**Four-wheel outdoor robot platform for site inspection**

**Who needs it**
- An integrator fits it out for one industrial site, where it patrols roads, ramps and aisles in place of a walking inspector.
- Its own equipment changes from job to job and must go on top without drilling.

**Performance**
- 50 kg payload; 1.5 m/s
- 15° ramps, held if power fails
- Turns round in a 1.3 m wide dead end
- 2.5 h patrol on a charge
- 48 V; about 1,450 W installed, drives and electronics together

**Limits**
- Site lift: 1,100 mm long, 800 mm wide, 1,250 mm high
- 90 kg without payload
- 70 mm ground clearance
- Inspection camera's lens at least 700 mm up

**Environment and safety**
- Rain and dust, IP54 to IEC 60529; 0 to 40 °C; kerb bumps of 3 g
- Stopping must not rely on software.
- One person can push a dead robot.

**Must fit**
- Lidar, 100 mm across: three M5 on a 76 mm circle
- Pan-tilt camera: four M5 on a 76 mm circle
- Mesh radio: two M8, 96 mm apart
- Site-standard operator controls: 22.5 mm keyed holes, IEC 60947-5-1

**Volume, cost and maker**
- 20 a year
- Build cost under €14,000 without the sensor set
- The maker is a small sheet-metal and machine shop. It has no budget for moulds or dies made for one part, and two fitters do all assembly.

The designer's answer:

**What the site asks of the wheels**

I size for 90 kg plus 50 kg: 1,373 N in all, or 343 N a wheel. A 3 g bump makes that 1,030 N. A 15° ramp with 5% rolling drag needs (355 + 69)/2 × 0.155 = 33 Nm a side. Turning proves harder.

**1. Turn by skidding**

Steered front wheels at 40° of lock would turn about a point 0.58/tan 40° = 0.69 m from the robot's middle plane, which needs far more than 1.3 m. I fix all four wheels and run the sides against each other. The swept circle, out to the fender corners, is about 1.15 m.

Scrubbing sets the torque. The wheelbase (580 mm) and the track (572 mm) are nearly equal, so in a turn on the spot each tyre slides at about 45°. With a friction of 0.7, each side then pushes lengthwise with 0.7 × 1,373/2 × 0.71 = 341 N, which is 53 Nm on 310 mm tyres.

**2. One gearmotor a side, and a belt**

Four motors would need no belts. But each gearmotor is 234 mm long and weighs 4.9 kg. Two in line take 468 mm, and the hull is 424 mm wide inside. Two more would also add 10 kg and two drivers, against the cost aim. So the left motor drives the front wheel and the right one the rear wheel, and they lie in opposite ends.

- A 1.6 Nm motor with a 40:1 gearbox gives 1.6 × 40 × 0.94 = 60 Nm. The driver allows 85 Nm for short turns.
- A chain wants oil beside the electronics, so I use a toothed belt. At 85 Nm it pulls 85/0.0407 = 2,090 N, against 2,400 N allowed. That leaves 310 N for the slack side, so the idler's preload must be worked out before release.
- The 1,424 mm belt has 8 mm of slack round two 32-tooth pulleys (256 + 1,160 = 1,416 mm), so it goes on without force. A 90 mm idler on an eccentric stud takes up the slack from outside.
- The spring-applied brake holds 1.4 × 40 = 56 Nm a side. The ramp asks for 28 Nm.

**3. Keep wheel loads out of the gearbox**

Each 25 mm stainless axle runs in two 6205 bearings, 50 mm apart. The wheel's plane is 41.5 mm outside the outer one, which carries 1,030 × 91.5/50 = 1.9 kN in a bump, against a static rating of about 7.8 kN. Full belt pull bends the axle at the inner bearing with at most (2,400 + 310) × 33.5/1,534 = 59 MPa. A pin coupling with six polyurethane bushes passes the torque to the driven axle and takes no wheel load.

**4. A drive module instead of a machined hull**

Bearings set straight into a welded hull side would need that large weldment machined. Instead, a 5 mm side plate carries both axles, belt, gearmotor and driver. It is built on the bench and slid in through one large window.

Two 8 mm dowels place it and take the wheel loads. At 1,030 N each presses on the 3 mm hull sheet with 1,030/(8 × 3) = 43 MPa on average, against a yield of about 90 if the shelf's weld close by has fully softened the sheet. The plate's top edge is 6 mm below the rail, so the module comes out with the rails in place.

**5. A folded hull**

A moulded hull needs tooling that 20 a year cannot repay. I fold a tub from 3 mm 5052 aluminium and weld on flat sides and a top. Nose and tail share one profile, so six windows take panels of three outlines. The lower facets rise to 156 mm, so the tyres meet a ramp first.

**6. Seals that follow a welded surface**

Welded sides are not flat, and thin hard gaskets would leave gaps. Side plates and lid sit on 3 mm closed-cell sponge squeezed to 2 mm. A steel stop washer at every screw sets that gap, so the axles' plate stands on metal. There are 24 screws a side and 16 in the lid. The bent facets are flatter and get 1.5 mm foam at 1 mm.

**7. Slotted rails and a portal tower**

A drilled deck would fix the integrator's layout. Two 40 × 40 slotted rails, 692 mm long, take M8 nuts anywhere. They hang on four tabs of the hull sides, each doubled to 6 mm.

With a centred payload, tower and sensors a rear tab carries about 165 N. On a single 3 mm sheet, 21.5 mm off its middle plane, that would be 165 × 21.5/62.7 = 57 MPa at the bolt hole. A 3 g bump would make it 170 MPa, against a yield of about 190, or less if the weld below has softened the tab. Fully softened 5052 yields at about 90 MPa, so each tab has a second 3 mm sheet on its inner face, which stands on the hull's top and is welded on all round. It brings the bump down to 3 × 165 × 23/251 = 45 MPa at the rear. In front, the payload alone would put 3 × 490/4 × 21.5/62.7 = 126 MPa on a single sheet; on the doubled tab it is 3 × 490/4 × 23/251 = 34 MPa.

A single mast would need a heavy foot. Two posts with two crossbars brace each other and put the lens at 774 mm. The lidar stands ahead of them on a 6 mm deck plate.

**8. Power, stop and heat**

- Sensors, computing, switchgear and brakes take 107 W. Cruising takes about 0.05 × 1,373 × 1.5/0.7 = 147 W. With converter losses that is 265 W, so a 936 Wh pack lasts about 3.5 h. It lies low between the axles.
- A two-channel safety relay drops the contactor, takes the torque off both drivers and sets the brakes. The brakes need power to open, so a power failure sets them too.
- One pull knob on the tail frees both brakes by cable.
- A fan would need openings. The hull stays closed, and drivers, converters and brake resistors sit on the side plates, which cool them.

**Making**

- Hull, panels, plates and trays: laser-cut 5052, bent where needed. Threads in thin sheet are self-clinching nuts. The hull and outer covers are powder-coated, most inner and deck plates anodised.
- Side plates: laser-cut, then dowel, housing and post seats machined.
- Bearing housings, idlers, hubs, axles and couplings: turned, as small lots need no dies. The coupling is 7075 for its key load, and hubs are C45. Motor plates are milled.
- Rails, posts and crossbars: sawn 6063 profile.
- Gaskets: cut from sheet. Camera holder: printed PA12, as one a robot repays no mould.
- Bought: wheels, gearmotors, belts, pulleys, bearings, battery, switchgear, sensors and radios.

**Cables**

Six outside leads enter by a split frame over a 65 × 36 mm hole that passes their plugs. Motor leads run in clips and saddles along the shelves. The brake-release cables bend at no less than 50 mm radius.

**Assembly and service**

1. Press in the nuts, weld the hull, then coat it.
2. Build the axle units and both drive modules on the bench.
3. Stick on the side gaskets, slide the modules in on their dowels and screw them down.
4. Fit the power plate and computer tray through the hatch, then bolt the rails to their tabs.
5. Connect motors and release cables through the panel windows; close the panels.
6. Lower in the battery, clamp it and close the lid.
7. Fit fenders, hubs and wheels, then deck, tower and sensors. The lid comes off once more while their leads are plugged in.

For a belt change, wheels and fenders come off, the module's leads and release cable are unhooked, and it slides out. Four holes in the deck reach the lid's front screws, so the lid slides out beneath it.

**Check against the brief**

- Payload 50 kg: if centred, met at rest with 15 MPa and at 3 g with 45 MPa in the doubled tabs, against about 90. Off centre it isn't shown: a tab reaches 90 MPa at 90 × 251/(3 × 23) = 327 N, so the allowed positions must be worked out. All four doubled tabs and their welds are to be tested at 3 g before any payload is carried.
- Speed: met; the motor's rated 670/1.6 = 419 rad/s gives 419/40 × 0.155 = 1.62 m/s, against 1.5.
- 15° ramp: met, 33 of 60 Nm; held with 56 Nm.
- Turning: met for space, 1.15 m. Torque is to be tested on rough concrete: at a friction of 1.0 and full mass it needs 76 Nm of the 85 Nm peak, before rolling drag.
- Run time: to be tested; 3.5 h estimated.
- 48 V, 1,450 W: met, 2 × 670 + 107 = 1,447 W.
- Length: met, 978 of 1,100 mm with the release knob pulled. Width: met, 689 of 800 mm. Height: met, 1,128 of 1,250 mm at the antenna tips.
- Mass: the budget is 68 kg, but an estimate of all pieces gives about 77 kg. Under 90 kg either way; to be weighed.
- Clearance: 87 mm on unloaded tyres; to be tested with payload.
- Lens height: met, 774 mm against 700.
- IP54: to be tested. The side sponge is only 2.5 mm wide on each side of its lower stops, so I look there first. If it leaks, the plate and sponge must reach lower.
- 0 to 40 °C: to be tested; the rated torque is for turns and climbs, not for lasting use.
- Software-free stop: met by the circuit. Pushing by one person: to be tested.
- Sensor and control interfaces: met, with three and four M5 on 76 mm circles, two M8 96 mm apart and 22.5 mm keyed holes. Mounting without drilling: met by the rails' M8 slots.
- Cost: not costed; parts and shop hours must be priced against €14,000 before release. Two gearmotors, folded sheet and stock profile serve it.
- Maker: met for tooling, as no piece needs its own mould or die. Assembly by two fitters isn't shown; lifts and hours are still to be worked out.

Trade-offs I accept: the posts hide part of the camera's side view, and a payload over the lid must come off before the battery can.

design.py (build123d, millimetres) builds the pieces and their assembly, and ends with product, the parts list, where each made piece names the folder of its shop programs. Its other words: bodies: what moves as one, the first standing still; joins: how the copies of a body hold; joints: a tree, each at 0 in the pose drawn; stops: copies that meet at the end of a range; couples: gears, screws, belts and cables; rolls: how it runs on the floor; cables: drawn only; order: each copy with the way it comes from, and how far; show: about six seconds of the product at work; along: threaded on before the wire is fixed; carries: the load of its use; yearly: how many are made in a year; spec: the ratings, loads, sizes and flows of such a product; drives: what moves each axis; tools: tool points with their payload. Part 1 of 4:

FILE: design.py
"""Four-wheel skid-steered inspection robot. The nose points to -y, and its left side is +x."""

from math import acos, asin, cos, degrees, hypot, pi, radians, sin, tan

from build123d import *


# Clearance holes, and the holes of self-clinching nuts
CLEAR = {3: 3.4, 4: 4.5, 5: 5.5, 6: 6.6, 8: 9, 10: 11, 12: 13.5}
PITCH = {3: 0.5, 4: 0.7, 5: 0.8, 6: 1, 8: 1.25, 10: 1.5, 12: 1.75}
TAP_DRILL = {3: 2.5, 4: 3.3, 5: 4.2, 6: 5, 8: 6.8, 10: 8.5, 12: 10.2}
CLINCH_HOLE = {4: 5.4, 5: 6.4}
LEAD_IN = 0.5
EDGE_BREAK = 0.3  # on the open edges of panels, lid, fenders, deck plate, side plates and hull sides

# Hull; the tail repeats the nose
WALL = 3
SIDE_X = 215
INNER_X = SIDE_X - WALL
FLOOR_Z, CHIN_Z, BROW_Z, TOP_Z = 87, 156, 264, 378
NOSE_Y = 470
UPPER_ANGLE, LOWER_ANGLE = 42, 28
TOP_Y = NOSE_Y - (TOP_Z - BROW_Z) / tan(radians(UPPER_ANGLE))
FLOOR_Y = NOSE_Y - (CHIN_Z - FLOOR_Z) / tan(radians(LOWER_ANGLE))
LIP_Y = 318  # seam between tub and top
TAB_Y, TAB_FOOT, TAB_HEAD, TAB_HEIGHT = 275, 76, 34, 30
# Half of the window that a drive module goes in by; the shelves are welded to its two tongues
SIDE_WINDOW = [(362, 111), (362, 205), (100, 205), (100, 245), (340, 245), (340, 320), (210, 320), (210, 346)]
PULLEY_WINDOW = 96
WINDOW_R = 12

# Panels: middle of the facet (y, z), its tilt, the panel's height, and its top row of screws (x, y)
FACETS = {
    "upper": ((TOP_Y + NOSE_Y) / 2, (TOP_Z + BROW_Z) / 2, UPPER_ANGLE, 134, (94, 60)),
    "middle": (NOSE_Y, (BROW_Z + CHIN_Z) / 2, 90, 92, (86, 39)),
    "lower": ((FLOOR_Y + NOSE_Y) / 2, (FLOOR_Z + CHIN_Z) / 2, 180 - LOWER_ANGLE, 118, (89, 50)),
}
PANEL_W, PANEL_T, PANEL_R, PANEL_END_SCREW_X = 296, 2, 22, 140
WINDOW_MARGIN = 10
GASKET_T, GASKET_FITTED = 1.5, 1
GASKET_STOP = (5.3, 9, GASKET_FITTED)  # a washer in the gasket at each screw sets the squeeze
GASKET_HOLE = 8.3  # the foam grips its washers
BEZEL, HOLDER_SCREW_X = (94, 35), 52
PORT, PANE = (90, 20), (106, 54, 3)
PINHOLE, PINHOLE_PITCH = 2.5, (31, 42)
CONTROL_HOLE, CONTROL_NOTCH = 22.5, (3.2, 12.85)  # IEC 60947-5-1 panel hole; width and reach of its key notch
CONTROL_AT = {"stop": (0, 0), "power": (52, -20), "reset": (52, 20), "charge": (100, 0), "isolator": (-85, 0)}
VENT_X = 80

# Lid and cable entry
HATCH = (330, 430)
LID_MARGIN = 22
LID_GASKET_T, LID_GASKET_FITTED = 3, 2  # soft sponge, which follows the welded top between the screws
LID_GASKET_STOP = (*GASKET_STOP[:2], LID_GASKET_FITTED)
LID_Z = TOP_Z + LID_GASKET_FITTED
LID_SCREW_PITCH, LID_ROW = (114, 88), (-1.5, -0.5, 0.5, 1.5)
LID_SCREWS = [(k * LID_SCREW_PITCH[0], s * (HATCH[1] + LID_MARGIN) / 2) for s in (-1, 1) for k in LID_ROW] + [
    (s * (HATCH[0] + LID_MARGIN) / 2, k * LID_SCREW_PITCH[1]) for s in (-1, 1) for k in LID_ROW]
ENTRY_AT, ENTRY_FRAME, ENTRY_GROMMET = (144, 278), (98, 58, 17), (70, 42)
ENTRY_HOLE, ENTRY_SCREW_PITCH = (65, 36), (83, 32)  # every plug passes this hole
ENTRY_GASKET_T, ENTRY_GASKET_FITTED, GROMMET_SQUEEZE = 1, 0.8, 1
ENTRY_LEADS = {"camera": (-20, -10, 9), "radio": (0, -10, 5), "lidar": (20, -10, 5),
               "receiver": (-20, 10, 4), "sync": (0, 10, 3), "stub": (20, 10, 3)}  # place and diameter

# Side plates and fenders
PLATE_T, PLATE_Y, PLATE_Z = 5, 395, (97, 370)
PLATE_CORNER_Y = 343
SIDE_GASKET_T, SIDE_GASKET_FITTED = 3, 2  # sponge, which follows the welded side
SIDE_GASKET_STOP = (*GASKET_STOP[:2], SIDE_GASKET_FITTED)  # each screw clamps the plate to the hull on one of these
SIDE_GASKET_HOLE = 8  # the sponge grips its stops
SIDE_GASKET_WINDOW = SIDE_WINDOW[:2] + SIDE_WINDOW[4:]  # without the tongues, where sponge would bow the plate
PLATE_BACK = SIDE_X + SIDE_GASKET_FITTED
PLATE_X = PLATE_BACK + PLATE_T
DOWEL, DOWEL_HOLE, DOWELS = (8, 20), 8.1, [(y, 222) for y in (-380, 380)]
SIDE_SCREWS = [(102 * k, 362) for k in range(-3, 4)] + [(110 * k, 104) for k in range(-3, 4)] + [
    (y, z) for y in (-385, 385) for z in (150, 290)]
FENDER_T, FENDER_W, FENDER_Y, FENDER_Z, FENDER_TOP = 2, 112, 287, 350, 174
FENDER_FLAPS = ((125, UPPER_ANGLE), (141, 44))  # length and angle: toward the hull's end, toward its middle
FENDER_R, FLANGE_H, FLANGE_R, FLANGE_GAP, FLANGE_RELIEF = 10, 22, 5, 11, 1.5
FENDER_SCREW_PITCH, FENDER_SCREW_DROP = 56, 13
FENDER_SCREWS = [(s * FENDER_Y + k * FENDER_SCREW_PITCH, FENDER_Z - FENDER_SCREW_DROP) for s in (-1, 1) for k in (-1, 0, 1)]

# Wheels: 13 x 5.00-6 tyres on 6 inch rims
WHEEL_X, WHEEL_Y, TYRE_R, TYRE_W = 286, 290, 155, 116
LUG_H, LUG_COUNT = 6, 15
RIM_SEAT_R, RIM_FLANGE_R, RIM_W, RIM_T = 76.2, 86, 90, 2
WHEEL_PCD, HUB_PILOT = 64, 40

# Axle units, by distance from the middle plane
AXLE_D, COLLAR_D = 25, 32
PRESS, SLIP = 0.01, 0.03
BEARING = (25, 52, 15)  # 6205-2RS C3
SEAL = (COLLAR_D, 47, 7)  # DIN 3760
CIRCLIP_GROOVE = (55, 2.15)  # DIN 472, bore 52
CIRCLIP, CIRCLIP_LUGS = (2, 47.2), (47.5, 6.8, 14)  # thickness and eye; circle, size and angle of the lugs
BEARING_X = (187, 237)
SPACER_L = BEARING_X[1] - BEARING_X[0] - BEARING[2]
COLLAR_X = BEARING_X[1] + BEARING[2]
HOUSING_X, HOUSING_D, HOUSING_FLANGE, HOUSING_PCD = (181, 262), 66, (100, 12), 82
HUB_X, HUB_D, HUB_FLANGE, HUB_L = 264, 42, (84, 8), 28
HUB_WASHER, PULLEY_CAP = (36, 8), (36, 7)  # thick enough for the preload of their screws
AXLE_KEY, MOTOR_KEY = (8, 7, 22, 4), (6, 6, 28, 3.5)  # DIN 6885: width, height, length, depth in the shaft
AXLE_KEYWAY, MOTOR_KEYWAY = 15.8, 12.8  # from the axis
KEY_GRIP = 0.02  # P9 seat in the shaft

# Belt drive, HTD 8M
BELT_PITCH, BELT_W, BELT_BACK, BELT_PITCH_LINE = 8, 30, 2.6, 0.686
TEETH = 32
GROOVE_R, GROOVE_DEPTH, GROOVE_FLARE, TOOTH_TIP_R = 2.6, 3.6, 6, 0.9  # ISO 13050 H8M
PULLEY_R = TEETH * BELT_PITCH / (2 * pi) - BELT_PITCH_LINE
PULLEY_X, PULLEY_W, PULLEY_FLANGE, PULLEY_RECESS = 142, 38, (87, 2), (38, 13)
PULLEY_L = BEARING_X[0] - PULLEY_X
BELT_X = PULLEY_X + PULLEY_W / 2
CAP_X = PULLEY_X + PULLEY_RECESS[1] - PULLEY_CAP[1]
AXLE_X = (PULLEY_X + PULLEY_RECESS[1] + 1, HUB_X + HUB_L - 1)
KEY_INSET = 13.5
KEY_X = (AXLE_X[0] + KEY_INSET, AXLE_X[1] - KEY_INSET)
# The 1424 belt has 8 mm of slack without the idler; the eccentric stud sets its path from 1420 to 1428
IDLER_D, IDLER_W, IDLER_PUSH, ECCENTRIC = 90, 36, 48, 12
IDLER_RIM, IDLER_HOLE, IDLER_HOLE_PCD, IDLER_HOLE_COUNT = 4, 18, 60, 6
IDLER_BEARING = (15, 32, 9)  # 6002-2RS C3
IDLER_GROOVE, IDLER_GROOVE_LAND = (33.7, 1.3), 2.7  # DIN 472, bore 32
IDLER_CIRCLIP, IDLER_CIRCLIP_LUGS = (1.2, 28.9), (28.4, 4.6, 24)
IDLER_Z = TYRE_R + PULLEY_R + BELT_BACK - IDLER_PUSH + IDLER_D / 2
STUD_D, STUD_X = 44, BELT_X - IDLER_BEARING[2] + 0.2
TENSION_SCREW_L, TENSION_SCREW_DEPTH, TENSION_WASHER, TENSION_NUT = 35, 17, (10.5, 20, 2), (10, 16, 8.4)

# Gearmotor, coupling and bracket
RATIO = 40
GEARBOX_X, GEARBOX_L, MOTOR_L, BRAKE_L, ENCODER_L, MOTOR_FRAME = 100, 100, 90, 26, 18, 80
GEARBOX_PILOT, GEARBOX_PCD, GEARBOX_SHAFT = 60, 70, (20, 40)
PIN, PIN_COUNT, PIN_PCD, BUSH, BUSH_COLLAR = (10, 40), 6, 56, (18, 18), (21, 1.5)  # 2 MPa on the bushes at rated torque
PIN_SEAT = PIN[0] - 2 * PRESS
COUPLING_X, COUPLING_L, COUPLING_D, COUPLING_HUB_D = 110, 30, 80, 36
SET_SCREW_Z, SET_SCREW_L = 6, 6
MOTOR_PLATE, MOTOR_PLATE_R, MOTOR_PLATE_HOLE, PILOT_RECESS = (136, 80, 8), 12, 32, 3.5
MOTOR_POSTS = [(57, 10), (57, -22), (-57, 28), (-57, -28)]  # about the axle; the first two stand inside the belt, clear of its teeth
MOTOR_POST_FLATS, POST_SPIGOT_L, POST_SEAT = 17, 4, (16, 2)  # a seat in each plate centres the post
MOTOR_POST_X = GEARBOX_X + MOTOR_PLATE[2] - POST_SEAT[1]
MOTOR_POST_L = PLATE_BACK + POST_SEAT[1] - MOTOR_POST_X
RELEASE_TRAVEL, LEVER_ARM = 10, 40
LEVER_SWING = degrees(asin(RELEASE_TRAVEL / LEVER_ARM))

# What each side plate cools: size, and the distance between its screws
DRIVER, DRIVER_Z, DRIVER_SCREW_PITCH = (140, 80, 32), 296, (126, 60)
CONVERTER, CONVERTER_Y, CONVERTER_SCREW_PITCH = (98, 74, 32), 150, 86
RESISTOR, RESISTOR_Y, RESISTOR_SCREW_PITCH = (110, 80, 15), -150, 98

# Bulkheads, battery and trays
BULKHEAD_Y, BULKHEAD_W, SHELF_Z, SHELF_Y = 100, 260, 231, (112, 366)
SHELF_WINDOW, SHELF_WINDOW_Y = (248, 190), 235
AIR_HOLE, AIR_HOLE_PITCH = 70, 130
EDGE_CLIP_REACH = 7
SADDLE, SADDLE_X, SADDLE_Y = (28, 12), 172, (310, 130)  # its opening, and its places on a shelf
RELEASE_LEAD_X, RELEASE_TIE_Y = 200, 290
BOWDEN_BEND = 10  # least radius of the release cables, in diameters of their sheath
TIE_H, RADIO_LEAD_Z, LIDAR_LEAD_X = 6, 594, 198
BATTERY, BATTERY_PLAY = (250, 180, 135), 1
HANDLE, HANDLE_BAR, HANDLE_PITCH = (12, 110, 36), 8, 100
TRAY_T, TRAY_H, TRAY_FLARE, TRAY_FLARE_ANGLE = 2, 20, 12, 30
PAD, PAD_PITCH = (20, 170, 6), 200  # squeezed by a third, the two strips press with four times the battery's weight
CLAMP, CLAMP_SCREW_PITCH = (60, 252, 4), (36, 234)
TRAY_SCREWS = [(x, y) for x in (-140, 140) for y in (146, 202)]
POWER_PLATE, POWER_PLATE_Y = (304, 200, 6), 234
COMPUTER_TRAY, COMPUTER_TRAY_Y, COMPUTER_TRAY_EDGE = (304, 160), 212, 14
MOUNT = (20, 15)
IMU_AT, IMU_SCREW_PITCH = (-85, -118), 52
EAR_T = 5
BOARD, BOARD_R, BOARD_AT, BOARD_SCREW_PITCH, SPACER_H = (130, 110, 1.6), 3, (-62, 195), (120, 100), 10

# Bought electrics: middle (x, y), size, and the distance between their two screws
POWER_UNITS = {
    "Main fuse": ((72, 153), (90, 28, 26), 78),
    "Fuse block": ((72, 208), (104, 56, 30), 92),
    "Contactor": ((98, 300), (84, 50, 56), 70),
    "Safety relay": ((-70, 292), (122, 70, 45), 110),
}
TRAY_UNITS = {
    "Computer": ((-52, -212), (150, 120, 52), 138),
    "Router": ((78, -184), (102, 76, 30), 90),
    "Lidar box": ((78, -256), (84, 44, 26), 72),
}

# Deck and tower: 40 x 40 profile, slot 8
PROFILE, PROFILE_R, CORE_HOLE = 40, 2, 6.8
SLOT, SLOT_LIP, SLOT_W, SLOT_DEPTH, SLOT_FLOOR = 8.2, 3, 20.5, 12.5, 11
VOID, VOID_WALL = 5.8, 2
RAIL_L, RAIL_Z = 692, 396
RAIL_X = SIDE_X + PROFILE / 2
DECK_Z = RAIL_Z + PROFILE / 2
DECK, DECK_Y, DECK_SCREW_PITCH = (510, 176, 6), -234, 146
TOWER_Y, POST_L = 170, 485
TOWER_TOP = DECK_Z + POST_L
CROSSBAR_Z = (583, TOWER_TOP - PROFILE / 2)
JOINT_T = 4
CORNER, CORNER_SCREWS = (96, 70), [(20, 17), (52, 20), (81, 20), (20, 55)]
GUSSET, GUSSET_DROP, GUSSET_SCREWS = (156, 122), 11, [(-55, 0), (0, 0), (55, 0), (0, 38), (0, 90)]

# Sensors and radios
LIDAR_D, LIDAR_H, DOME, LIDAR_PCD = 100, 72, (84, 38), 76
DEPTH_CAMERA, DEPTH_SCREW_PITCH = (82, 22, 24), 45
HOLDER_FLANGE, HOLDER_WALL, HOLDER_BOSS, HOLDER_LAND = (124, 54, 10), 4, 9, (56, 13)
CAMERA_X, CAMERA_D, CAMERA_PCD = -35, 118, 76
CAMERA_PLATE, CAMERA_PLATE_SCREW_PITCH = (164, 80, 4), 144
CAMERA_Z = CROSSBAR_Z[0] + PROFILE / 2 + CAMERA_PLATE[2]
PAN_H, TILT_H, HEAD_W = 53, 167, 64
LENS_D, LAMP_D, LAMP_ANGLE = 38, 24, 42
RADIO, RADIO_Y, RADIO_Z, RADIO_BOLT_PITCH = (132, 50, 164), 232, 796, 96
RADIO_X = RADIO[0] / 2 - SIDE_X - PROFILE
BRACKET, BRACKET_SCREW_PITCH, BRACKET_HOLE, BRACKET_HOLE_AT = (90, 134, 4), 112, 5, (12, 0)
ANTENNA_D, ANTENNA_PITCH = 20, 28
ANTENNA_L = 250
DISC, DISC_X, DISC_SCREW_PITCH = (128, 2), -48, 108
PUCK, PUCK_LEAD_H = (62, 44, 24), 9
PUCK_SCREWS, PUCK_THREAD = [(0, -25), (0, 25)], 7.5
RECEIVER, RECEIVER_X = (72, 44, 22), 110


def grid(pitch):
    """The four corners of a rectangle about the origin."""
    return [(s * pitch[0] / 2, t * pitch[1] / 2) for s in (-1, 1) for t in (-1, 1)]


def ring(pcd, count=4, start=45):
    """Points on a bolt circle."""
    return [(pcd / 2 * cos(radians(start + k * 360 / count)), pcd / 2 * sin(radians(start + k * 360 / count))) for k in range(count)]


def pair(pitch, at=(0, 0)):
    """Two points along x."""
    return [(at[0] + s * pitch / 2, at[1]) for s in (-1, 1)]


def about(at, points):
    return [(at[0] + x, at[1] + y) for x, y in points]


def panel_screws(facet):
    x, y = FACETS[facet][4]
    return [(k * x, s * y) for s in (-1, 1) for k in (-1, 0, 1)] + pair(2 * PANEL_END_SCREW_X)


def unit_screws(units):
    return [p for at, _, pitch in units.values() for p in pair(pitch, at)]


def on_facet(facet):
    """The middle of a nose facet's outer face, z outward."""
    y, z, tilt = FACETS[facet][:3]
    return Pos(0, -y, z) * Rot(tilt, 0, 0)


def on_side(x, y=0, z=0):
    """A place on the left side: z points outward, x to the tail and y up."""
    return Location(Plane((x, y, z), x_dir=(0, 1, 0), z_dir=(1, 0, 0)))


def chamfered(corners):
    """A polyline of (r, z) or (r, z, chamfer) with its chamfers cut."""
    points = []
    for k, (r, z, *size) in enumerate(corners):
        if not size:
            points.append((r, z))
            continue
        for other in (corners[k - 1], corners[(k + 1) % len(corners)]):
            share = size[0] / hypot(other[0] - r, other[1] - z)
            points.append((r + (other[0] - r) * share, z + (other[1] - z) * share))
    return points


def half_section(corners):
    """The half section of a turned piece."""
    with BuildSketch(Plane.XZ) as section:
        Polygon(*chamfered(corners), align=None)
    return section.sketch


def tapped_hole(d, depth, drilled):
    """The cutter for a blind thread, from z = 0 down."""
    core = TAP_DRILL[d] / 2
    with BuildPart() as hole:
        revolve(half_section([(0, 0), (d / 2, 0), (d / 2, -depth), (core, -depth), (core, -drilled), (0, -drilled)]), Axis.Z)
    return hole.part


def bent_strip(corners, thickness):
    """The section of a sheet whose outer face runs clockwise through corners; the inside radius is one thickness."""
    with BuildSketch() as strip:
        with BuildLine():
            FilletPolyline(*corners, radius=2 * thickness)
            offset(amount=thickness, side=Side.RIGHT)
        make_face()
    return strip.sketch


def holes(d, points):
    """Round holes, to be taken from a sketch."""
    with BuildSketch() as sketch:
        with Locations(*points):
            Circle(d / 2)
    return sketch.sketch


def control_holes(d, points):
    """Holes with the key notch, for 22 mm panel parts."""
    with BuildSketch() as sketch:
        with Locations(*points):
            Circle(d / 2)
            Rectangle(*CONTROL_NOTCH, align=(Align.CENTER, Align.MIN))
    return sketch.sketch


UP = (Align.CENTER, Align.CENTER, Align.MIN)
DOWN = (Align.CENTER, Align.CENTER, Align.MAX)
FLIP = Rot(180, 0, 0)
BOTH = (Rot(0, 0, 0), Rot(0, 0, 180))  # nose and tail, or left and right side


# Hull

HULL_CORNERS = [(-TOP_Y, TOP_Z), (-NOSE_Y, BROW_Z), (-NOSE_Y, CHIN_Z), (-FLOOR_Y, FLOOR_Z)]
HULL_CORNERS += [(-y, z) for y, z in reversed(HULL_CORNERS)]
TUB_CORNERS = [(LIP_Y, TOP_Z), *reversed(HULL_CORNERS), (-LIP_Y, TOP_Z)]


def facet_openings(facet, screw_hole):
    """The window behind a panel, with the holes for its screws."""
    with BuildSketch() as sketch:
        RectangleRounded(2 * (PANEL_END_SCREW_X - WINDOW_MARGIN), 2 * (FACETS[facet][4][1] - WINDOW_MARGIN), WINDOW_R)
        add(holes(screw_hole, panel_screws(facet)))
    return sketch.sketch


def make_hull_tub():
    with BuildPart() as tub:
        with BuildSketch(Plane.YZ):
            add(bent_strip(TUB_CORNERS, WALL))
        extrude(amount=INNER_X, both=True)
        for facet in FACETS:
            with BuildSketch(*[Plane(end * on_facet(facet)) for end in BOTH]):
                add(facet_openings(facet, CLINCH_HOLE[5]))
            extrude(amount=-WALL, mode=Mode.SUBTRACT)
    return tub.part


AXLES = pair(2 * WHEEL_Y, (0, TYRE_R))


def side_window(half=SIDE_WINDOW):
    with BuildSketch() as window:
        Polygon(*half, *[(-y, z) for y, z in reversed(half)], align=None)
        fillet(window.vertices(), WINDOW_R)
        add(holes(PULLEY_WINDOW, AXLES))
    return window.sketch


def hull_side_blank():
    with BuildSketch() as sketch:
        Polygon(*HULL_CORNERS, align=None)
        fillet(sketch.vertices(), 2 * WALL)
        with Locations(*pair(2 * TAB_Y, (0, TOP_Z))):
            Polygon((-TAB_FOOT / 2, 0), (TAB_FOOT / 2, 0), (TAB_HEAD / 2, TAB_HEIGHT), (-TAB_HEAD / 2, TAB_HEIGHT), align=None)
        fillet(sketch.vertices().group_by(Axis.Y)[-1], 2 * WALL)
        add(side_window(), mode=Mode.SUBTRACT)
        add(holes(CLINCH_HOLE[5], SIDE_SCREWS + FENDER_SCREWS), mode=Mode.SUBTRACT)
        add(holes(CLEAR[8], pair(2 * TAB_Y, (0, RAIL_Z))), mode=Mode.SUBTRACT)
    return sketch.sketch


def make_hull_side():
    with BuildPart() as side:
        extrude(hull_side_blank(), WALL, dir=(0, 0, 1))
        extrude(holes(DOWEL_HOLE, DOWELS), WALL, mode=Mode.SUBTRACT)
    return side.part


def make_tab_doubler():
    """It stands on the hull's top, against the inner face of a rail's tab."""
    with BuildPart() as doubler:
        with BuildSketch() as sketch:
            Polygon((-TAB_FOOT / 2, 0), (TAB_FOOT / 2, 0), (TAB_HEAD / 2, TAB_HEIGHT), (-TAB_HEAD / 2, TAB_HEIGHT), align=None)
            fillet(sketch.vertices().group_by(Axis.Y)[-1], 2 * WALL)
            add(holes(CLEAR[8], [(0, RAIL_Z - TOP_Z)]), mode=Mode.SUBTRACT)
        extrude(amount=WALL)
    return doubler.part


ENTRY_SCREWS = about(ENTRY_AT, grid(ENTRY_SCREW_PITCH))


def make_hull_top():
    with BuildPart() as top:
        with BuildSketch():
            Rectangle(2 * INNER_X, 2 * LIP_Y)
            RectangleRounded(*HATCH, WINDOW_R, mode=Mode.SUBTRACT)
            with Locations(ENTRY_AT):
                RectangleRounded(*ENTRY_HOLE, 3, mode=Mode.SUBTRACT)
            add(holes(CLINCH_HOLE[5], LID_SCREWS + ENTRY_SCREWS), mode=Mode.SUBTRACT)
        extrude(amount=WALL)
    return top.part


def lid_outline():
    with BuildSketch() as sketch:
        RectangleRounded(HATCH[0] + 2 * LID_MARGIN, HATCH[1] + 2 * LID_MARGIN, PANEL_R)
        add(holes(CLEAR[5], LID_SCREWS), mode=Mode.SUBTRACT)
    return sketch.sketch


def make_lid():
    with BuildPart() as lid:
        extrude(lid_outline(), PANEL_T)
    return lid.part


def make_lid_gasket():
    with BuildPart() as gasket:
        with BuildSketch():
            add(lid_outline())
            RectangleRounded(*HATCH, WINDOW_R, mode=Mode.SUBTRACT)
            add(holes(GASKET_HOLE, LID_SCREWS), mode=Mode.SUBTRACT)
        extrude(amount=LID_GASKET_T)
    return gasket.part


# Panels

def panel_outline(facet):
    with BuildSketch() as sketch:
        RectangleRounded(PANEL_W, FACETS[facet][3], PANEL_R)
        add(holes(CLEAR[5], panel_screws(facet)), mode=Mode.SUBTRACT)
    return sketch.sketch


def gasket_outline(facet):
    with BuildSketch() as sketch:
        RectangleRounded(PANEL_W, FACETS[facet][3], PANEL_R)
        add(facet_openings(facet, GASKET_HOLE), mode=Mode.SUBTRACT)
    return sketch.sketch


def make_upper_panel():
    with BuildPart() as panel:
        extrude(panel_outline("upper"), PANEL_T)
    return panel.part


def make_camera_panel():
    with BuildPart() as panel:
        with BuildSketch():
            add(panel_outline("middle"))
            SlotOverall(*BEZEL, mode=Mode.SUBTRACT)
            add(holes(CLEAR[5], pair(2 * HOLDER_SCREW_X)), mode=Mode.SUBTRACT)
            with GridLocations(*PINHOLE_PITCH, 3, 2):
                Circle(PINHOLE / 2, mode=Mode.SUBTRACT)
        extrude(amount=PANEL_T)
    return panel.part


def make_port_panel():
    with BuildPart() as panel:
        with BuildSketch():
            add(panel_outline("lower"))
            RectangleRounded(*PORT, 1.5, mode=Mode.SUBTRACT)
            with GridLocations(*PINHOLE_PITCH, 3, 2):
                Circle(PINHOLE / 2, mode=Mode.SUBTRACT)
        extrude(amount=PANEL_T)
    return panel.part


def make_port_window():
    with BuildPart() as window:
        with BuildSketch():
            RectangleRounded(*PANE[:2], 5)
        extrude(amount=PANE[2])
    return window.part


def make_control_panel():
    with BuildPart() as panel:
        with BuildSketch():
            add(panel_outline("upper"))
            add(control_holes(CONTROL_HOLE, CONTROL_AT.values()), mode=Mode.SUBTRACT)
        extrude(amount=PANEL_T)
    return panel.part


def make_vent_panel():
    with BuildPart() as panel:
        with BuildSketch():
            add(panel_outline("middle"))
            add(holes(12.2, [(VENT_X, 0)]), mode=Mode.SUBTRACT)  # M12 vent
            add(control_holes(CONTROL_HOLE, [(0, 0)]), mode=Mode.SUBTRACT)  # brake release
        extrude(amount=PANEL_T)
    return panel.part


def make_lower_panel():
    with BuildPart() as panel:
        extrude(panel_outline("lower"), PANEL_T)
    return panel.part


def make_upper_gasket():
    with BuildPart() as gasket:
        extrude(gasket_outline("upper"), GASKET_T)
    return gasket.part


def make_middle_gasket():
    with BuildPart() as gasket:
        extrude(gasket_outline("middle"), GASKET_T)
    return gasket.part


def make_lower_gasket():
    with BuildPart() as gasket:
        extrude(gasket_outline("lower"), GASKET_T)
    return gasket.part


def make_camera_holder():
    """Its two bosses lie against the back of the panel at z = 0."""
    width, height, depth = DEPTH_CAMERA
    with BuildPart() as holder:
        with BuildSketch(Plane.XY.offset(-HOLDER_FLANGE[2])):
            RectangleRounded(*HOLDER_FLANGE[:2], 6)
        extrude(amount=HOLDER_FLANGE[2] - GASKET_FITTED)
        with BuildSketch():
            SlotOverall(2 * HOLDER_SCREW_X + HOLDER_BOSS, HOLDER_BOSS)
        extrude(amount=-GASKET_FITTED)
        with BuildSketch(Plane.XY.offset(-GASKET_FITTED)):
            SlotOverall(BEZEL[0] - 0.6, BEZEL[1] - 0.6)
        extrude(amount=PANEL_T + GASKET_FITTED)
        with BuildSketch():
            SlotOverall(width + 2 * HOLDER_WALL, height + 2 * HOLDER_WALL)
        extrude(amount=-depth - HOLDER_WALL)
        with BuildSketch(Plane.XY.offset(-depth)):
            SlotOverall(width + 0.6, height + 0.6)
        extrude(amount=depth + PANEL_T, mode=Mode.SUBTRACT)
        chamfer(holder.faces().sort_by(Axis.Z)[-1].inner_wires()[0].edges(), PANEL_T)
        with BuildSketch(Plane.XY.offset(-depth)):
            SlotOverall(width + 0.6, height + 0.6)
            SlotOverall(*HOLDER_LAND, mode=Mode.SUBTRACT)
        extrude(amount=-GASKET_FITTED, mode=Mode.SUBTRACT)
        with BuildSketch(Plane.XY.offset(-depth)):
            add(holes(CLEAR[3], pair(DEPTH_SCREW_PITCH)))
            SlotOverall(16, 9)  # USB-C plug
        extrude(amount=-HOLDER_WALL, mode=Mode.SUBTRACT)
        extrude(holes(6, pair(2 * HOLDER_SCREW_X)), 2 - HOLDER_FLANGE[2], mode=Mode.SUBTRACT)  # blind, for M5 heat-set inserts
    return holder.part


def make_holder_gasket():
    with BuildPart() as gasket:
        with BuildSketch():
            RectangleRounded(*HOLDER_FLANGE[:2], 6)
            SlotOverall(*BEZEL, mode=Mode.SUBTRACT)
            SlotOverall(2 * HOLDER_SCREW_X + HOLDER_BOSS + 0.6, HOLDER_BOSS + 0.6, mode=Mode.SUBTRACT)
        extrude(amount=GASKET_T)
    return gasket.part


def make_camera_gasket():
    with BuildPart() as gasket:
        with BuildSketch():
            SlotOverall(*DEPTH_CAMERA[:2])
            SlotOverall(HOLDER_LAND[0] + 0.6, HOLDER_LAND[1] + 0.6, mode=Mode.SUBTRACT)
        extrude(amount=GASKET_T)
    return gasket.part


# Side plates and fenders

HOUSING_SCREWS = [p for at in AXLES for p in about(at, ring(HOUSING_PCD))]
POST_SCREWS = about(AXLES[0], MOTOR_POSTS)
COOLED_SCREWS = [*about((0, DRIVER_Z), grid(DRIVER_SCREW_PITCH)), *pair(CONVERTER_SCREW_PITCH, (CONVERTER_Y, DRIVER_Z)),
                 *pair(RESISTOR_SCREW_PITCH, (RESISTOR_Y, DRIVER_Z))]
IDLER_SCREW = (ECCENTRIC, IDLER_Z)
DOWEL_SEAT = DOWEL[0] - 2 * PRESS


def side_outline():
    low, high = PLATE_Z
    clip = PLATE_Y - PLATE_CORNER_Y
    end = [(PLATE_CORNER_Y, low), (PLATE_Y, low + clip * tan(radians(LOWER_ANGLE))),
           (PLATE_Y, high - clip * tan(radians(UPPER_ANGLE))), (PLATE_CORNER_Y, high)]
    with BuildSketch() as sketch:
        Polygon(*end, *[(-y, z) for y, z in reversed(end)], align=None)
        fillet(sketch.vertices(), 2 * WALL)
        add(holes(CLEAR[5], SIDE_SCREWS + FENDER_SCREWS), mode=Mode.SUBTRACT)
    return sketch.sketch


def side_plate_blank():
    with BuildSketch() as sketch:
        add(side_outline())
        add(holes(CLEAR[8], HOUSING_SCREWS + POST_SCREWS), mode=Mode.SUBTRACT)
        add(holes(CLEAR[10], [IDLER_SCREW]), mode=Mode.SUBTRACT)
    return sketch.sketch


def make_side_plate():
    """z = 0 is its inboard face."""
    with BuildPart() as plate:
        extrude(side_plate_blank(), PLATE_T)
        extrude(holes(HOUSING_D, AXLES), PLATE_T, mode=Mode.SUBTRACT)
        extrude(holes(POST_SEAT[0], POST_SCREWS), POST_SEAT[1], mode=Mode.SUBTRACT)
        extrude(holes(DOWEL_SEAT, DOWELS), PLATE_T, mode=Mode.SUBTRACT)
        extrude(holes(4, COOLED_SCREWS), PLATE_T, mode=Mode.SUBTRACT)
    return plate.part


def make_side_gasket():
    with BuildPart() as gasket:
        with BuildSketch():
            add(side_outline())
            add(side_window(SIDE_GASKET_WINDOW), mode=Mode.SUBTRACT)
            add(holes(SIDE_GASKET_HOLE, SIDE_SCREWS + FENDER_SCREWS), mode=Mode.SUBTRACT)
            add(holes(DOWEL[0], DOWELS), mode=Mode.SUBTRACT)
        extrude(amount=SIDE_GASKET_T)
    return gasket.part


def make_fender():
    """Front left and rear right. The origin is the middle of the top's inner edge."""
    (short, short_angle), (long, long_angle) = FENDER_FLAPS
    half, root = FENDER_TOP / 2, 2 * FENDER_T + FLANGE_RELIEF
    tips = [(s * (half + length * cos(radians(angle))), -length * sin(radians(angle))) for s, (length, angle) in zip((-1, 1), FENDER_FLAPS)]
    leaves = [(Pos(0, -half, 0) * Rot(short_angle, 0, 0), -short, -FLANGE_GAP),
              (Pos(0, 0, 0), FLANGE_GAP - half, half - FLANGE_GAP),
              (Pos(0, half, 0) * Rot(-long_angle, 0, 0), FLANGE_GAP, long)]
    with BuildPart() as fender:
        with BuildSketch(Plane.YZ.offset(root)):
            add(bent_strip([tips[0], (-half, 0), (half, 0), tips[1]], FENDER_T))
        extrude(amount=FENDER_W - root)
        outer_edge = fender.faces().sort_by(Axis.X)[-1].edges()
        fillet([e for e in outer_edge if abs(e.length - FENDER_T) < 0.01], FENDER_R)
        for leaf, start, end in leaves:
            with BuildPart(mode=Mode.PRIVATE) as flange:
                with BuildSketch(Plane.XZ.offset(-start)):
                    add(bent_strip([(0, -FLANGE_H), (0, 0), (root, 0)], FENDER_T))
                extrude(amount=start - end)
                fillet(flange.edges().filter_by(Axis.X).group_by(Axis.Z)[0], FLANGE_R)
            add(leaf * flange.part)
        with BuildSketch(Plane.YZ):
            add(holes(CLEAR[5], [(k * FENDER_SCREW_PITCH, -FENDER_SCREW_DROP) for k in (-1, 0, 1)]))
        extrude(amount=FENDER_T, mode=Mode.SUBTRACT)
    return fender.part


def make_mirrored_fender():
    """Rear left and front right."""
    with BuildPart() as fender:
        add(make_fender())
        mirror(about=Plane.XZ, mode=Mode.REPLACE)
    return fender.part


# Wheels, about z

# Tread: outlines as (round the tyre, across it), the side rib's as (r, round the tyre), and the faces that they reach to, as (r, across)
CROSS_LUG = [(7, 0), (13, 8), (14, 21), (8, 22), (2, 13), (0, 7)]
BAR_LUG = [(2, 4), (2, 34), (4, 37), (14, 37), (14, 28), (9, 21), (12, 12), (13, 4)]
SHOULDER_LUG = [(6, 30), (13, 32), (14, 50), (3, 50), (3, 39)]
SIDE_RIB = [(113, -1.5), (131, -4.5), (131, 4.5), (113, 1.5)]
TREAD_FACE = [(TYRE_R, 9), (TYRE_R - 5, 29), (TYRE_R - 17, 51)]
RIB_FACE = [(110, TYRE_W / 2 + 1), (123, TYRE_W / 2 - 1), (133, TYRE_W / 2 - 7.5)]


def across_tyre(face):
    """The half section that is bounded by face on both sides of the middle."""
    points = [*face, (100, face[-1][1])] if face[0][1] < face[-1][1] else [*reversed(face), (100, face[0][1])]
    return half_section([(r, -z) for r, z in reversed(points)] + points)


def make_tyre():
    crown, bead, wall = TYRE_R - LUG_H, RIM_W / 2 - RIM_T, TYRE_W / 2 - 1.5
    pitches = [k * 360 / LUG_COUNT for k in range(LUG_COUNT)]
    with BuildPart(mode=Mode.PRIVATE) as lugs:
        with BuildSketch(*[Plane(Rot(0, 0, a) * Plane.YZ.offset(TYRE_R + 1).location) for a in pitches]):
            half = CROSS_LUG + [(-u, v) for u, v in reversed(CROSS_LUG[:-1])]
            Polygon(*half, *[(u, -v) for u, v in reversed(half[1:-1])], align=None)
            for s in (-1, 1):
                Polygon(*[(s * u, s * v) for u, v in SHOULDER_LUG], *[(-s * u, s * v) for u, v in reversed(SHOULDER_LUG)], align=None)
        extrude(amount=-25)
        with BuildSketch(*[Plane(Rot(0, 0, a + 180 / LUG_COUNT) * Plane.YZ.offset(TYRE_R + 1).location) for a in pitches]):
            for s, t in grid((2, 2)):
                Polygon(*[(s * u, t * v) for u, v in BAR_LUG], align=None)
        extrude(amount=-25)
        revolve(across_tyre(TREAD_FACE), Axis.Z, mode=Mode.INTERSECT)
    with BuildPart(mode=Mode.PRIVATE) as ribs:
        with BuildSketch(Plane.XY.offset(wall - 12), Plane.XY.offset(-wall - 8)):
            with PolarLocations(0, 2 * LUG_COUNT, start_angle=90 / LUG_COUNT):
                Polygon(*SIDE_RIB, align=None)
        extrude(amount=20)
        revolve(across_tyre(RIB_FACE), Axis.Z, mode=Mode.INTERSECT)
    with BuildPart() as tyre:
        with BuildSketch(Plane.XZ):
            with BuildLine():
                tread = ThreePointArc((crown - 6, -32), (crown, 0), (crown - 6, 32))
                shoulder = TangentArc(tread @ 1, (crown - 36, wall - 0.5), tangent=tread % 1)
                flank = ThreePointArc(shoulder @ 1, (100, wall - 1.5), (RIM_FLANGE_R, RIM_W / 2))
                foot = Polyline(flank @ 1, (RIM_FLANGE_R, bead), (RIM_SEAT_R, bead))
                mirror([shoulder, flank, *foot.edges()], Plane.XZ)
                Line((RIM_SEAT_R, bead), (RIM_SEAT_R, -bead))
            make_face()
        revolve(axis=Axis.Z)
        add([*lugs.solids(), *ribs.solids()])
        with BuildSketch(Plane.XZ):
            with Locations((RIM_FLANGE_R + 27, 0)):
                Ellipse(30, wall - 6)
            with Locations((RIM_FLANGE_R, 0)):
                Rectangle(30, RIM_W - 20)
        revolve(axis=Axis.Z, mode=Mode.SUBTRACT)
    return tyre.part


WHEEL_BOLTS = ring(WHEEL_PCD, start=0)
VALVE = Pos(RIM_SEAT_R - 9, 0, 14) * Rot(0, -38, 0)


def make_rim():
    seat, edge = RIM_SEAT_R - RIM_T, RIM_W / 2
    face = [(HUB_PILOT / 2, RIM_T), (50, RIM_T), (55, 9), (63, 11), (65, 26), (seat - 1, 30), (seat, edge), (RIM_FLANGE_R, edge)]
    with BuildPart() as rim:
        with BuildSketch(Plane.XZ):
            with BuildLine():
                FilletPolyline(*face, radius=3.5)
                offset(amount=RIM_T, side=Side.RIGHT)
            make_face()
        revolve(axis=Axis.Z)
        mirror(about=Plane.XY)
        extrude(holes(CLEAR[8], WHEEL_BOLTS), RIM_T, both=True, mode=Mode.SUBTRACT)
        with Locations(VALVE):
            Cylinder(4.5, 30, align=UP, mode=Mode.SUBTRACT)
    return rim.part


def make_valve():
    with BuildPart() as valve:
        revolve(half_section([(0, 0), (4.5, 0), (4.5, 16), (3.5, 18), (3.5, 21), (4.5, 21), (4.5, 31, 1), (0, 31)]), Axis.Z)
    return valve.part


# Deck and tower

SLOT_FLANK = [(SLOT_FLOOR / 2, PROFILE / 2 - SLOT_DEPTH), (SLOT_W / 2, PROFILE / 2 - SLOT_DEPTH + (SLOT_W - SLOT_FLOOR) / 2),
              (SLOT_W / 2, PROFILE / 2 - SLOT_LIP), (SLOT / 2, PROFILE / 2 - SLOT_LIP), (SLOT / 2, PROFILE / 2)]


def profile_section():
    with BuildSketch() as section:
        RectangleRounded(PROFILE, PROFILE, PROFILE_R)
        with PolarLocations(0, 4):
            Polygon(*SLOT_FLANK, *[(-x, y) for x, y in reversed(SLOT_FLANK)], align=None, mode=Mode.SUBTRACT)
        with Locations(*grid([PROFILE - 2 * VOID_WALL - VOID] * 2)):
            RectangleRounded(VOID, VOID, 1, mode=Mode.SUBTRACT)
        Circle(CORE_HOLE / 2, mode=Mode.SUBTRACT)
    return section.sketch


def make_rail():
    with BuildPart() as rail:
        extrude(profile_section(), RAIL_L / 2, both=True)
    return rail.part


def make_crossbar():
    with BuildPart() as bar:
        extrude(profile_section(), SIDE_X, both=True)
    return bar.part


POST_THREAD = 16  # M8 in the core hole


def make_post():
    with BuildPart() as post:
        extrude(profile_section(), POST_L)
        with Locations((0, 0, POST_L)):
            Cylinder(4, POST_THREAD, align=DOWN, mode=Mode.SUBTRACT)
    return post.part


def make_corner_plate():
    length, height = CORNER
    with BuildPart() as plate:
        with BuildSketch() as sketch:
            Polygon((0, 0), (length, 0), (length, PROFILE), (PROFILE, height), (0, height), align=None)
            fillet(sketch.vertices(), 2)
            add(holes(CLEAR[8], CORNER_SCREWS), mode=Mode.SUBTRACT)
        extrude(amount=JOINT_T / 2, both=True)
    return plate.part


def make_gusset():
    half = [(GUSSET[0] / 2, -GUSSET_DROP), (GUSSET[0] / 2, PROFILE / 2), (PROFILE / 2, GUSSET[1] - GUSSET_DROP)]
    with BuildPart() as plate:
        with BuildSketch() as sketch:
            Polygon(*half, *[(-x, y) for x, y in reversed(half)], align=None)
            fillet(sketch.vertices(), 4)
            add(holes(CLEAR[8], GUSSET_SCREWS), mode=Mode.SUBTRACT)
        extrude(amount=JOINT_T)
    return plate.part


DECK_SCREWS = grid((2 * RAIL_X, DECK_SCREW_PITCH))
KEY_HOLE = 12  # over the lid's front screws, so that the lid slides out under the deck
KEY_HOLES = [(x, y - DECK_Y) for x, y in LID_SCREWS if y < DECK_Y + DECK[1] / 2]


def make_deck_plate():
    with BuildPart() as plate:
        with BuildSketch():
            RectangleRounded(*DECK[:2], 3)
            add(holes(CLEAR[8], DECK_SCREWS), mode=Mode.SUBTRACT)
            add(holes(CLEAR[5], ring(LIDAR_PCD, 3, 30)), mode=Mode.SUBTRACT)
            add(holes(KEY_HOLE, KEY_HOLES), mode=Mode.SUBTRACT)
        extrude(amount=DECK[2])
    return plate.part


def make_camera_plate():
    with BuildPart() as plate:
        with BuildSketch():
            RectangleRounded(*CAMERA_PLATE[:2], 4)
            add(holes(CLEAR[8], pair(CAMERA_PLATE_SCREW_PITCH)), mode=Mode.SUBTRACT)
            add(holes(CLEAR[5], ring(CAMERA_PCD)), mode=Mode.SUBTRACT)
        extrude(amount=CAMERA_PLATE[2])
    return plate.part


BRACKET_SCREWS = [(0, s * BRACKET_SCREW_PITCH / 2) for s in (-1, 1)]
RADIO_BOLTS = [(RADIO_Y - TOWER_Y, s * RADIO_BOLT_PITCH / 2) for s in (-1, 1)]


def make_radio_bracket():
    with BuildPart() as plate:
        with BuildSketch():
            with Locations((BRACKET[0] / 2 - 16, 0)):
                RectangleRounded(*BRACKET[:2], 4)
            add(holes(CLEAR[8], BRACKET_SCREWS + RADIO_BOLTS), mode=Mode.SUBTRACT)
            add(holes(BRACKET_HOLE, [BRACKET_HOLE_AT]), mode=Mode.SUBTRACT)
        extrude(amount=BRACKET[2] / 2, both=True)
    return plate.part


def make_ground_disc():
    with BuildPart() as disc:
        with BuildSketch():
            Circle(DISC[0] / 2)
            add(holes(CLEAR[8], pair(DISC_SCREW_PITCH)), mode=Mode.SUBTRACT)
            add(holes(CLEAR[3], PUCK_SCREWS), mode=Mode.SUBTRACT)
        extrude(amount=DISC[1])
    return disc.part


# Sensors and radios, bought

CAMERA_PLUG_H = 39
CAMERA_THREAD = 10


def make_camera_base():
    r = CAMERA_D / 2 + 1
    with BuildPart() as base:
        revolve(half_section([(0, 0), (46, 0), (46, 13), (r + 8, 13), (r + 8, 17, 1), (r, 17), (r, PAN_H, 1), (20, PAN_H), (20, PAN_H - 15), (0, PAN_H - 15)]), Axis.Z)
        with BuildSketch():  # ribs of the pedestal
            with PolarLocations(50, 6, start_angle=30):
                Rectangle(12, 4)
        extrude(amount=13)
        with BuildSketch(Plane.XY.offset(17)):
            with Locations((r - 8, 0)):
                RectangleRounded(24, 56, 4)
        extrude(amount=PAN_H - 18)
        with Locations(*[(x, y, 17) for x, y in ring(2 * r + 8, 6, 0)[1:]]):
            Cylinder(2.5, 2.5, align=UP)
        with Locations(Pos(r + 4, 0, CAMERA_PLUG_H) * Rot(0, 90, 0)):
            Cylinder(8, 10, align=UP)
        with Locations(*[Pos(x, y, 0) * FLIP for x, y in ring(CAMERA_PCD)]):
            add(tapped_hole(5, CAMERA_THREAD, CAMERA_THREAD + 2), mode=Mode.SUBTRACT)
    return base.part


def make_camera_plug():
    with BuildPart() as plug:
        revolve(half_section([(8, 0), (11, 0, 1), (11, 20, 1), (8.5, 20), (8.5, 28), (9.5, 28), (9.5, 34), (7.5, 34), (7.5, 50), (0, 50), (0, 10), (8, 10)]), Axis.Z)
        with BuildSketch(Plane.XY.offset(3)):  # flutes of the coupling ring
            with PolarLocations(11.5, 16):
                Circle(1.2)
        extrude(amount=14, mode=Mode.SUBTRACT)
        with BuildSketch(Plane.XY.offset(28)):
            add(hexagon(19.2))
        extrude(amount=6)
    return plug.part


BOOT_L = 68


def make_camera_boot():
    with BuildPart() as boot:
        Cone(9.5, 7, BOOT_L, align=UP)
        with Locations(*[(0, 0, z) for z in range(26, BOOT_L - 5, 10)]):
            Torus(10, 3, mode=Mode.SUBTRACT)
    return boot.part


def make_camera_yoke():
    """The origin is where the pan and tilt axes cross."""
    r, foot = CAMERA_D / 2, PAN_H - TILT_H
    with BuildPart() as yoke:
        with BuildSketch(Plane.XZ):
            with BuildLine():
                Polyline((0, r), (0, foot - 14), (19.95, foot - 14), (19.95, foot + 0.5), (r + 1, foot + 0.5), (r + 1, foot + 15), (r, foot + 17), (r, 0))
                RadiusArc((r, 0), (0, r), -r)
            make_face()
        revolve(axis=Axis.Z)
        with BuildSketch(Plane.XZ):
            with Locations((0, 10)):
                SlotOverall(2 * r + 20, HEAD_W + 1, rotation=90)
        extrude(amount=r, mode=Mode.SUBTRACT)
        with BuildPart(mode=Mode.SUBTRACT):
            Sphere(r + 0.3)
            Box(HEAD_W + 1, 3 * r, 3 * r, mode=Mode.INTERSECT)
        with BuildPart(mode=Mode.SUBTRACT):  # seams of the cheek covers
            with BuildSketch(Plane.XZ):
                for s in (-1, 1):
                    with Locations((s * (HEAD_W / 2 + 4 + r), -1)):
                        RectangleRounded(2 * r + 1, 2 * r + 1, 3)
                        RectangleRounded(2 * r - 1, 2 * r - 1, 2, mode=Mode.SUBTRACT)
            extrude(amount=r + 1, both=True)
            with BuildSketch(Plane.XZ):
                with Locations((0, -r)):
                    SlotCenterToCenter(2 * r, 2 * r - 2, rotation=90)
                split(bisect_by=Plane.YZ)
            revolve(axis=Axis.Z, mode=Mode.SUBTRACT)
        with Locations(*[Pos(0, 0, z) * Rot(0, 0, a) * Pos(r - 1, 0, 0) * Rot(0, 90, 0) for z in (-3, -44) for a in (-38, 38, 142, 218)]):
            Cylinder(2, 1.8, align=UP)
        Cylinder(8, HEAD_W + 17, rotation=(0, 90, 0), mode=Mode.SUBTRACT)
    return yoke.part


LENS = Rot(90, 0, 0) * Pos(0, 0, CAMERA_D / 2 - 7)
LAMP = Rot(90 + LAMP_ANGLE, 0, 0) * Pos(0, 0, CAMERA_D / 2 - 5)


def make_camera_head():
    with BuildPart() as head:
        Sphere(CAMERA_D / 2 - 0.5, rotation=(0, 90, 0))
        Box(HEAD_W, CAMERA_D, CAMERA_D, mode=Mode.INTERSECT)
        Cylinder(7.95, HEAD_W + 16, rotation=(0, 90, 0))
        for place, d in ((LENS, LENS_D), (LAMP, LAMP_D)):
            with Locations(place):
                Cylinder(d / 2, 10, align=UP, mode=Mode.SUBTRACT)
    return head.part


def make_glass(d):
    with BuildPart() as glass:
        revolve(half_section([(0, 0), (d / 2, 0), (d / 2, 2.5), (d / 2 - 2, 2.5), (d / 2 - 3, 1), (d / 4, 1), (d / 4 - 1, 2), (0, 2)]), Axis.Z)
    return glass.part

def make_lidar_body():
    r = LIDAR_D / 2
    with BuildPart() as body:
        revolve(half_section([(0, 0), (r, 0, 1), (r, LIDAR_H, 2), (0, LIDAR_H)]), Axis.Z)
        with BuildSketch(Plane.XZ):
            with Locations((r, 48)):
                with GridLocations(0, 6.3, 1, 6):
                    Rectangle(8, 2.8)
        revolve(axis=Axis.Z, mode=Mode.SUBTRACT)
        with Locations(Pos(0, r - 2, 12) * Rot(-90, 0, 0)):
            Cylinder(6, 12, align=UP)
        with Locations(*[Pos(x, y, 0) * FLIP for x, y in ring(LIDAR_PCD, 3, 30)]):
            add(tapped_hole(5, CAMERA_THREAD, CAMERA_THREAD + 2), mode=Mode.SUBTRACT)
    return body.part


def make_lidar_dome():
    r, h = DOME[0] / 2, DOME[1]
    with BuildPart() as dome:
        with BuildSketch(Plane.XZ):
            with BuildLine():
                Polyline((0, h), (0, 0), (r, 0))
                TangentArc((0, h), (r, 0), tangent=(1, 0))
            make_face()
        revolve(axis=Axis.Z)
    return dome.part


def make_depth_camera():
    width, height, depth = DEPTH_CAMERA
    with BuildPart() as camera:
        with BuildSketch():
            SlotOverall(width, height)
        extrude(amount=-depth)
        with BuildSketch():
            SlotOverall(width - 4, height - 4)
        extrude(amount=-2, mode=Mode.SUBTRACT)
        with BuildSketch(Plane.XY.offset(-depth)):
            SlotOverall(13, 7)
        extrude(amount=-10)
        with Locations(*[Pos(x, 0, -depth) * FLIP for x, _ in pair(DEPTH_SCREW_PITCH)]):
            add(tapped_hole(3, 6, 8), mode=Mode.SUBTRACT)
    return camera.part


def make_depth_glass():
    with BuildPart() as glass:
        with BuildSketch():
            SlotOverall(DEPTH_CAMERA[0] - 4, DEPTH_CAMERA[1] - 4)
        extrude(amount=-2)
        for x, d in ((-31, 7), (-13, 10), (16, 7), (31, 5)):
            with Locations((x, 0, 0)):
                Cone(d / 2 - 1, d / 2, 1, align=DOWN, mode=Mode.SUBTRACT)
    return glass.part


ANTENNAS = [(k * ANTENNA_PITCH, 0) for k in (-1, 0, 1)]
RADIO_PLUG_X, RADIO_STUD_Y = 14, -10


def make_radio():
    width, depth, height = RADIO
    with BuildPart() as radio:
        with BuildSketch(Plane.XZ):
            RectangleRounded(width, height, 16)
        extrude(amount=depth / 2, both=True)
        fillet(radio.faces().filter_by(Axis.Y).edges(), 4)
        with BuildSketch(Plane.XZ.offset(depth / 2)):
            with GridLocations(0, 16, 1, 9):
                Rectangle(width - 10, 3)
        extrude(amount=5)
        with BuildSketch(Plane.XZ.offset(-12)):
            with Locations(*grid((width, height - 18))):
                Circle(8)
                Circle(3, mode=Mode.SUBTRACT)
        extrude(amount=-8)
        with Locations(*[Pos(width / 2, RADIO_STUD_Y, z) * Rot(0, 90, 0) for _, z in RADIO_BOLTS]):
            Cylinder(4, 14, align=UP)
        with Locations(Pos(width / 2 + 4, RADIO_STUD_Y, RADIO_BOLTS[0][1]) * Rot(0, 90, 0)):
            Cylinder(6.5, 6, align=UP)
        with Locations(*[Pos(-width / 2, 0, z) * Rot(0, -90, 0) for _, z in RADIO_BOLTS]):
            add(tapped_hole(8, 15, 18), mode=Mode.SUBTRACT)
        with Locations(*[(x, y, height / 2) for x, y in ANTENNAS]):
            Cylinder(8, 12, align=UP)  # N sockets, 5/8-24 UNEF
        with Locations((RADIO_PLUG_X, 0, -height / 2)):
            Cylinder(6, 10, align=DOWN)  # M12 socket
    return radio.part


def make_radio_plug():
    with BuildPart() as plug:
        revolve(half_section([(6, 0), (10, 0, 1), (10, 18), (9, 19), (9, 30, 2), (0, 30), (0, 10.5), (6, 10.5)]), Axis.Z)
    return plug.part


def make_antenna():
    r = ANTENNA_D / 2
    with BuildPart() as antenna:
        revolve(half_section([(8, 0), (r, 0), (r, ANTENNA_L), (0, ANTENNA_L), (0, 12.5), (8, 12.5)]), Axis.Z)
        fillet(antenna.edges().sort_by(Axis.Z)[-1], 5)
    return antenna.part


def make_gnss_antenna():
    foot, top, height = PUCK
    with BuildPart() as puck:
        revolve(half_section([(0, 0), (foot / 2, 0), (foot / 2, 12), (top / 2, height), (0, height)]), Axis.Z)
        fillet(puck.edges().filter_by(GeomType.CIRCLE).group_by(Axis.Z)[-1], 8)
        with Locations(Pos(foot / 2 - 2, 0, PUCK_LEAD_H) * Rot(0, 90, 0)):
            Cylinder(2.5, 8, align=UP)
        with Locations(*[Pos(x, y, 0) * FLIP for x, y in PUCK_SCREWS]):
            add(tapped_hole(3, PUCK_THREAD, PUCK_THREAD + 1.5), mode=Mode.SUBTRACT)
    return puck.part


def make_gnss_receiver():
    length = RECEIVER[0]
    with BuildPart() as receiver:
        Box(*RECEIVER, align=UP)
        chamfer(receiver.edges().filter_by(Axis.X).group_by(Axis.Z)[-1], 3)
        with Locations(*[(0, y, z) for y, _ in pair(RECEIVER[1]) for z in (5, 10, 15)]):  # grooves of the extruded case
            Box(length - 4, 1.6, 1.5, mode=Mode.SUBTRACT)
        with Locations(Pos(-length / 2, 0, 7) * Rot(0, -90, 0)):
            Cylinder(3.2, 12, align=UP)  # SMA
        with Locations(*[Pos(length / 2, y, 14) * Rot(0, 90, 0) for y in (-10, 10)]):
            Cylinder(4, 6, align=UP)
    return receiver.part


def make_stub_antenna():
    with BuildPart() as stub:
        revolve(half_section([(0, -12), (4, -12, LEAD_IN), (4, 0), (7, 0), (7, 16, 1), (3.5, 16), (3.5, 30), (2, 31), (2, 38, 1), (0, 38)]), Axis.Z)
    return stub.part


# Axle units, about z

def keyway(key, reach):
    """A hub's keyway, toward +x."""
    with BuildSketch() as sketch:
        Rectangle(reach, key[0], align=(Align.MIN, Align.CENTER))
    return sketch.sketch


HOUSING_L = HOUSING_X[1] - HOUSING_X[0]
HOUSING_BORE = BEARING[1] + 0.01  # H7: the outer rings stand still and slide in, between shoulder and circlip
HOUSING_SEAT_Z = PLATE_X - HOUSING_X[0]
HOUSING_SHOULDER_Z = COLLAR_X - HOUSING_X[0]
HOUSING_GROOVE_Z = BEARING_X[0] - HOUSING_X[0]
HOUSING_OUTSIDE = [((HOUSING_D - 0.05) / 2, 0, 1), ((HOUSING_D - 0.05) / 2, HOUSING_SEAT_Z), (HOUSING_FLANGE[0] / 2, HOUSING_SEAT_Z, LEAD_IN),
                   (HOUSING_FLANGE[0] / 2, HOUSING_SEAT_Z + HOUSING_FLANGE[1], LEAD_IN), (HOUSING_D / 2 - 1, HOUSING_SEAT_Z + HOUSING_FLANGE[1]),
                   (HOUSING_D / 2 - 1, HOUSING_L, 1)]
HOUSING_INSIDE = [(SEAL[1] / 2, HOUSING_L, 0.8), (SEAL[1] / 2, HOUSING_L - SEAL[2]), (SEAL[1] / 2 - 2.5, HOUSING_L - SEAL[2]),
                  (SEAL[1] / 2 - 2.5, HOUSING_SHOULDER_Z), (HOUSING_BORE / 2, HOUSING_SHOULDER_Z), (HOUSING_BORE / 2, 0, 1)]


def make_bearing_housing():
    with BuildPart() as housing:
        revolve(half_section(HOUSING_OUTSIDE + HOUSING_INSIDE), Axis.Z)
        with Locations((0, 0, HOUSING_GROOVE_Z)):
            Cylinder(CIRCLIP_GROOVE[0] / 2, CIRCLIP_GROOVE[1], align=DOWN, mode=Mode.SUBTRACT)
        extrude(holes(8, ring(HOUSING_PCD)), HOUSING_L, mode=Mode.SUBTRACT)
    return housing.part


AXLE_L = AXLE_X[1] - AXLE_X[0]
AXLE_THREADS = ((10, 22, 28), (12, 26, 33))  # size, thread depth and drill depth: pulley end, hub end
AXLE_OUTSIDE = [(r, x - AXLE_X[0], *edge) for r, x, *edge in [
    ((AXLE_D - SLIP) / 2, AXLE_X[0], 1), ((AXLE_D - SLIP) / 2, BEARING_X[0] - 1), ((AXLE_D + PRESS) / 2, BEARING_X[0] - 0.5), ((AXLE_D + PRESS) / 2, COLLAR_X),
    (COLLAR_D / 2, COLLAR_X, 1), (COLLAR_D / 2, HUB_X, LEAD_IN), ((AXLE_D - SLIP) / 2, HUB_X), ((AXLE_D - SLIP) / 2, AXLE_X[1], 1)]]

RELIEF_Z = (BEARING_X[0] + BEARING[2] + 1 - AXLE_X[0], BEARING_X[1] - 1 - AXLE_X[0])  # between the bearing seats
AXLE_RELIEF = [((AXLE_D + PRESS) / 2, RELIEF_Z[0]), (AXLE_D / 2 - 0.1, RELIEF_Z[0] + 2), (AXLE_D / 2 - 0.1, RELIEF_Z[1] - 2), ((AXLE_D + PRESS) / 2, RELIEF_Z[1])]


def make_axle():
    width, _, length, depth = AXLE_KEY
    with BuildPart() as axle:
        revolve(half_section([(0, 0), *sorted(AXLE_OUTSIDE + AXLE_RELIEF, key=lambda corner: corner[1]), (0, AXLE_L)]), Axis.Z)
        for end, thread in zip((FLIP, Pos(0, 0, AXLE_L)), AXLE_THREADS):
            add(end * tapped_hole(*thread), mode=Mode.SUBTRACT)
        with BuildSketch(Plane.YZ.offset(AXLE_D / 2 - depth)):
            with Locations(*[(0, x - AXLE_X[0]) for x in KEY_X]):
                SlotOverall(length, width - KEY_GRIP, rotation=90)
        extrude(amount=depth, mode=Mode.SUBTRACT)
    return axle.part


def sleeve(bore, outside, length, edge=LEAD_IN):
    """The corners of a plain sleeve's half section."""
    return [(outside / 2, 0, edge), (outside / 2, length, edge), (bore / 2, length, edge), (bore / 2, 0, edge)]


INNER_SPACER = sleeve(AXLE_D + 0.2, COLLAR_D - 1, SPACER_L)
HUB_WASHER_SECTION = sleeve(13, *HUB_WASHER)
PULLEY_CAP_SECTION = sleeve(10.5, *PULLEY_CAP)


def make_inner_spacer():
    with BuildPart() as spacer:
        revolve(half_section(INNER_SPACER), Axis.Z)
    return spacer.part


def make_hub_washer():
    with BuildPart() as washer:
        revolve(half_section(HUB_WASHER_SECTION), Axis.Z)
    return washer.part


HUB_FACE_Z = WHEEL_X - RIM_T - HUB_X
HUB_OUTSIDE = [(HUB_D / 2, 0, LEAD_IN), (HUB_D / 2, HUB_FACE_Z - HUB_FLANGE[1]), (HUB_FLANGE[0] / 2, HUB_FACE_Z - HUB_FLANGE[1], LEAD_IN),
               (HUB_FLANGE[0] / 2, HUB_FACE_Z, LEAD_IN), (HUB_PILOT / 2 - 0.1, HUB_FACE_Z), (HUB_PILOT / 2 - 0.1, HUB_L, 1)]
HUB_INSIDE = [(AXLE_D / 2, HUB_L, LEAD_IN), (AXLE_D / 2, 0, LEAD_IN)]


def make_hub():
    with BuildPart() as hub:
        revolve(half_section(HUB_OUTSIDE + HUB_INSIDE), Axis.Z)
        extrude(keyway(AXLE_KEY, AXLE_KEYWAY), HUB_L, mode=Mode.SUBTRACT)
        extrude(holes(8, WHEEL_BOLTS), HUB_L, mode=Mode.SUBTRACT)
    return hub.part


# Belt drive and coupling

PINS = ring(PIN_PCD, PIN_COUNT, 30)
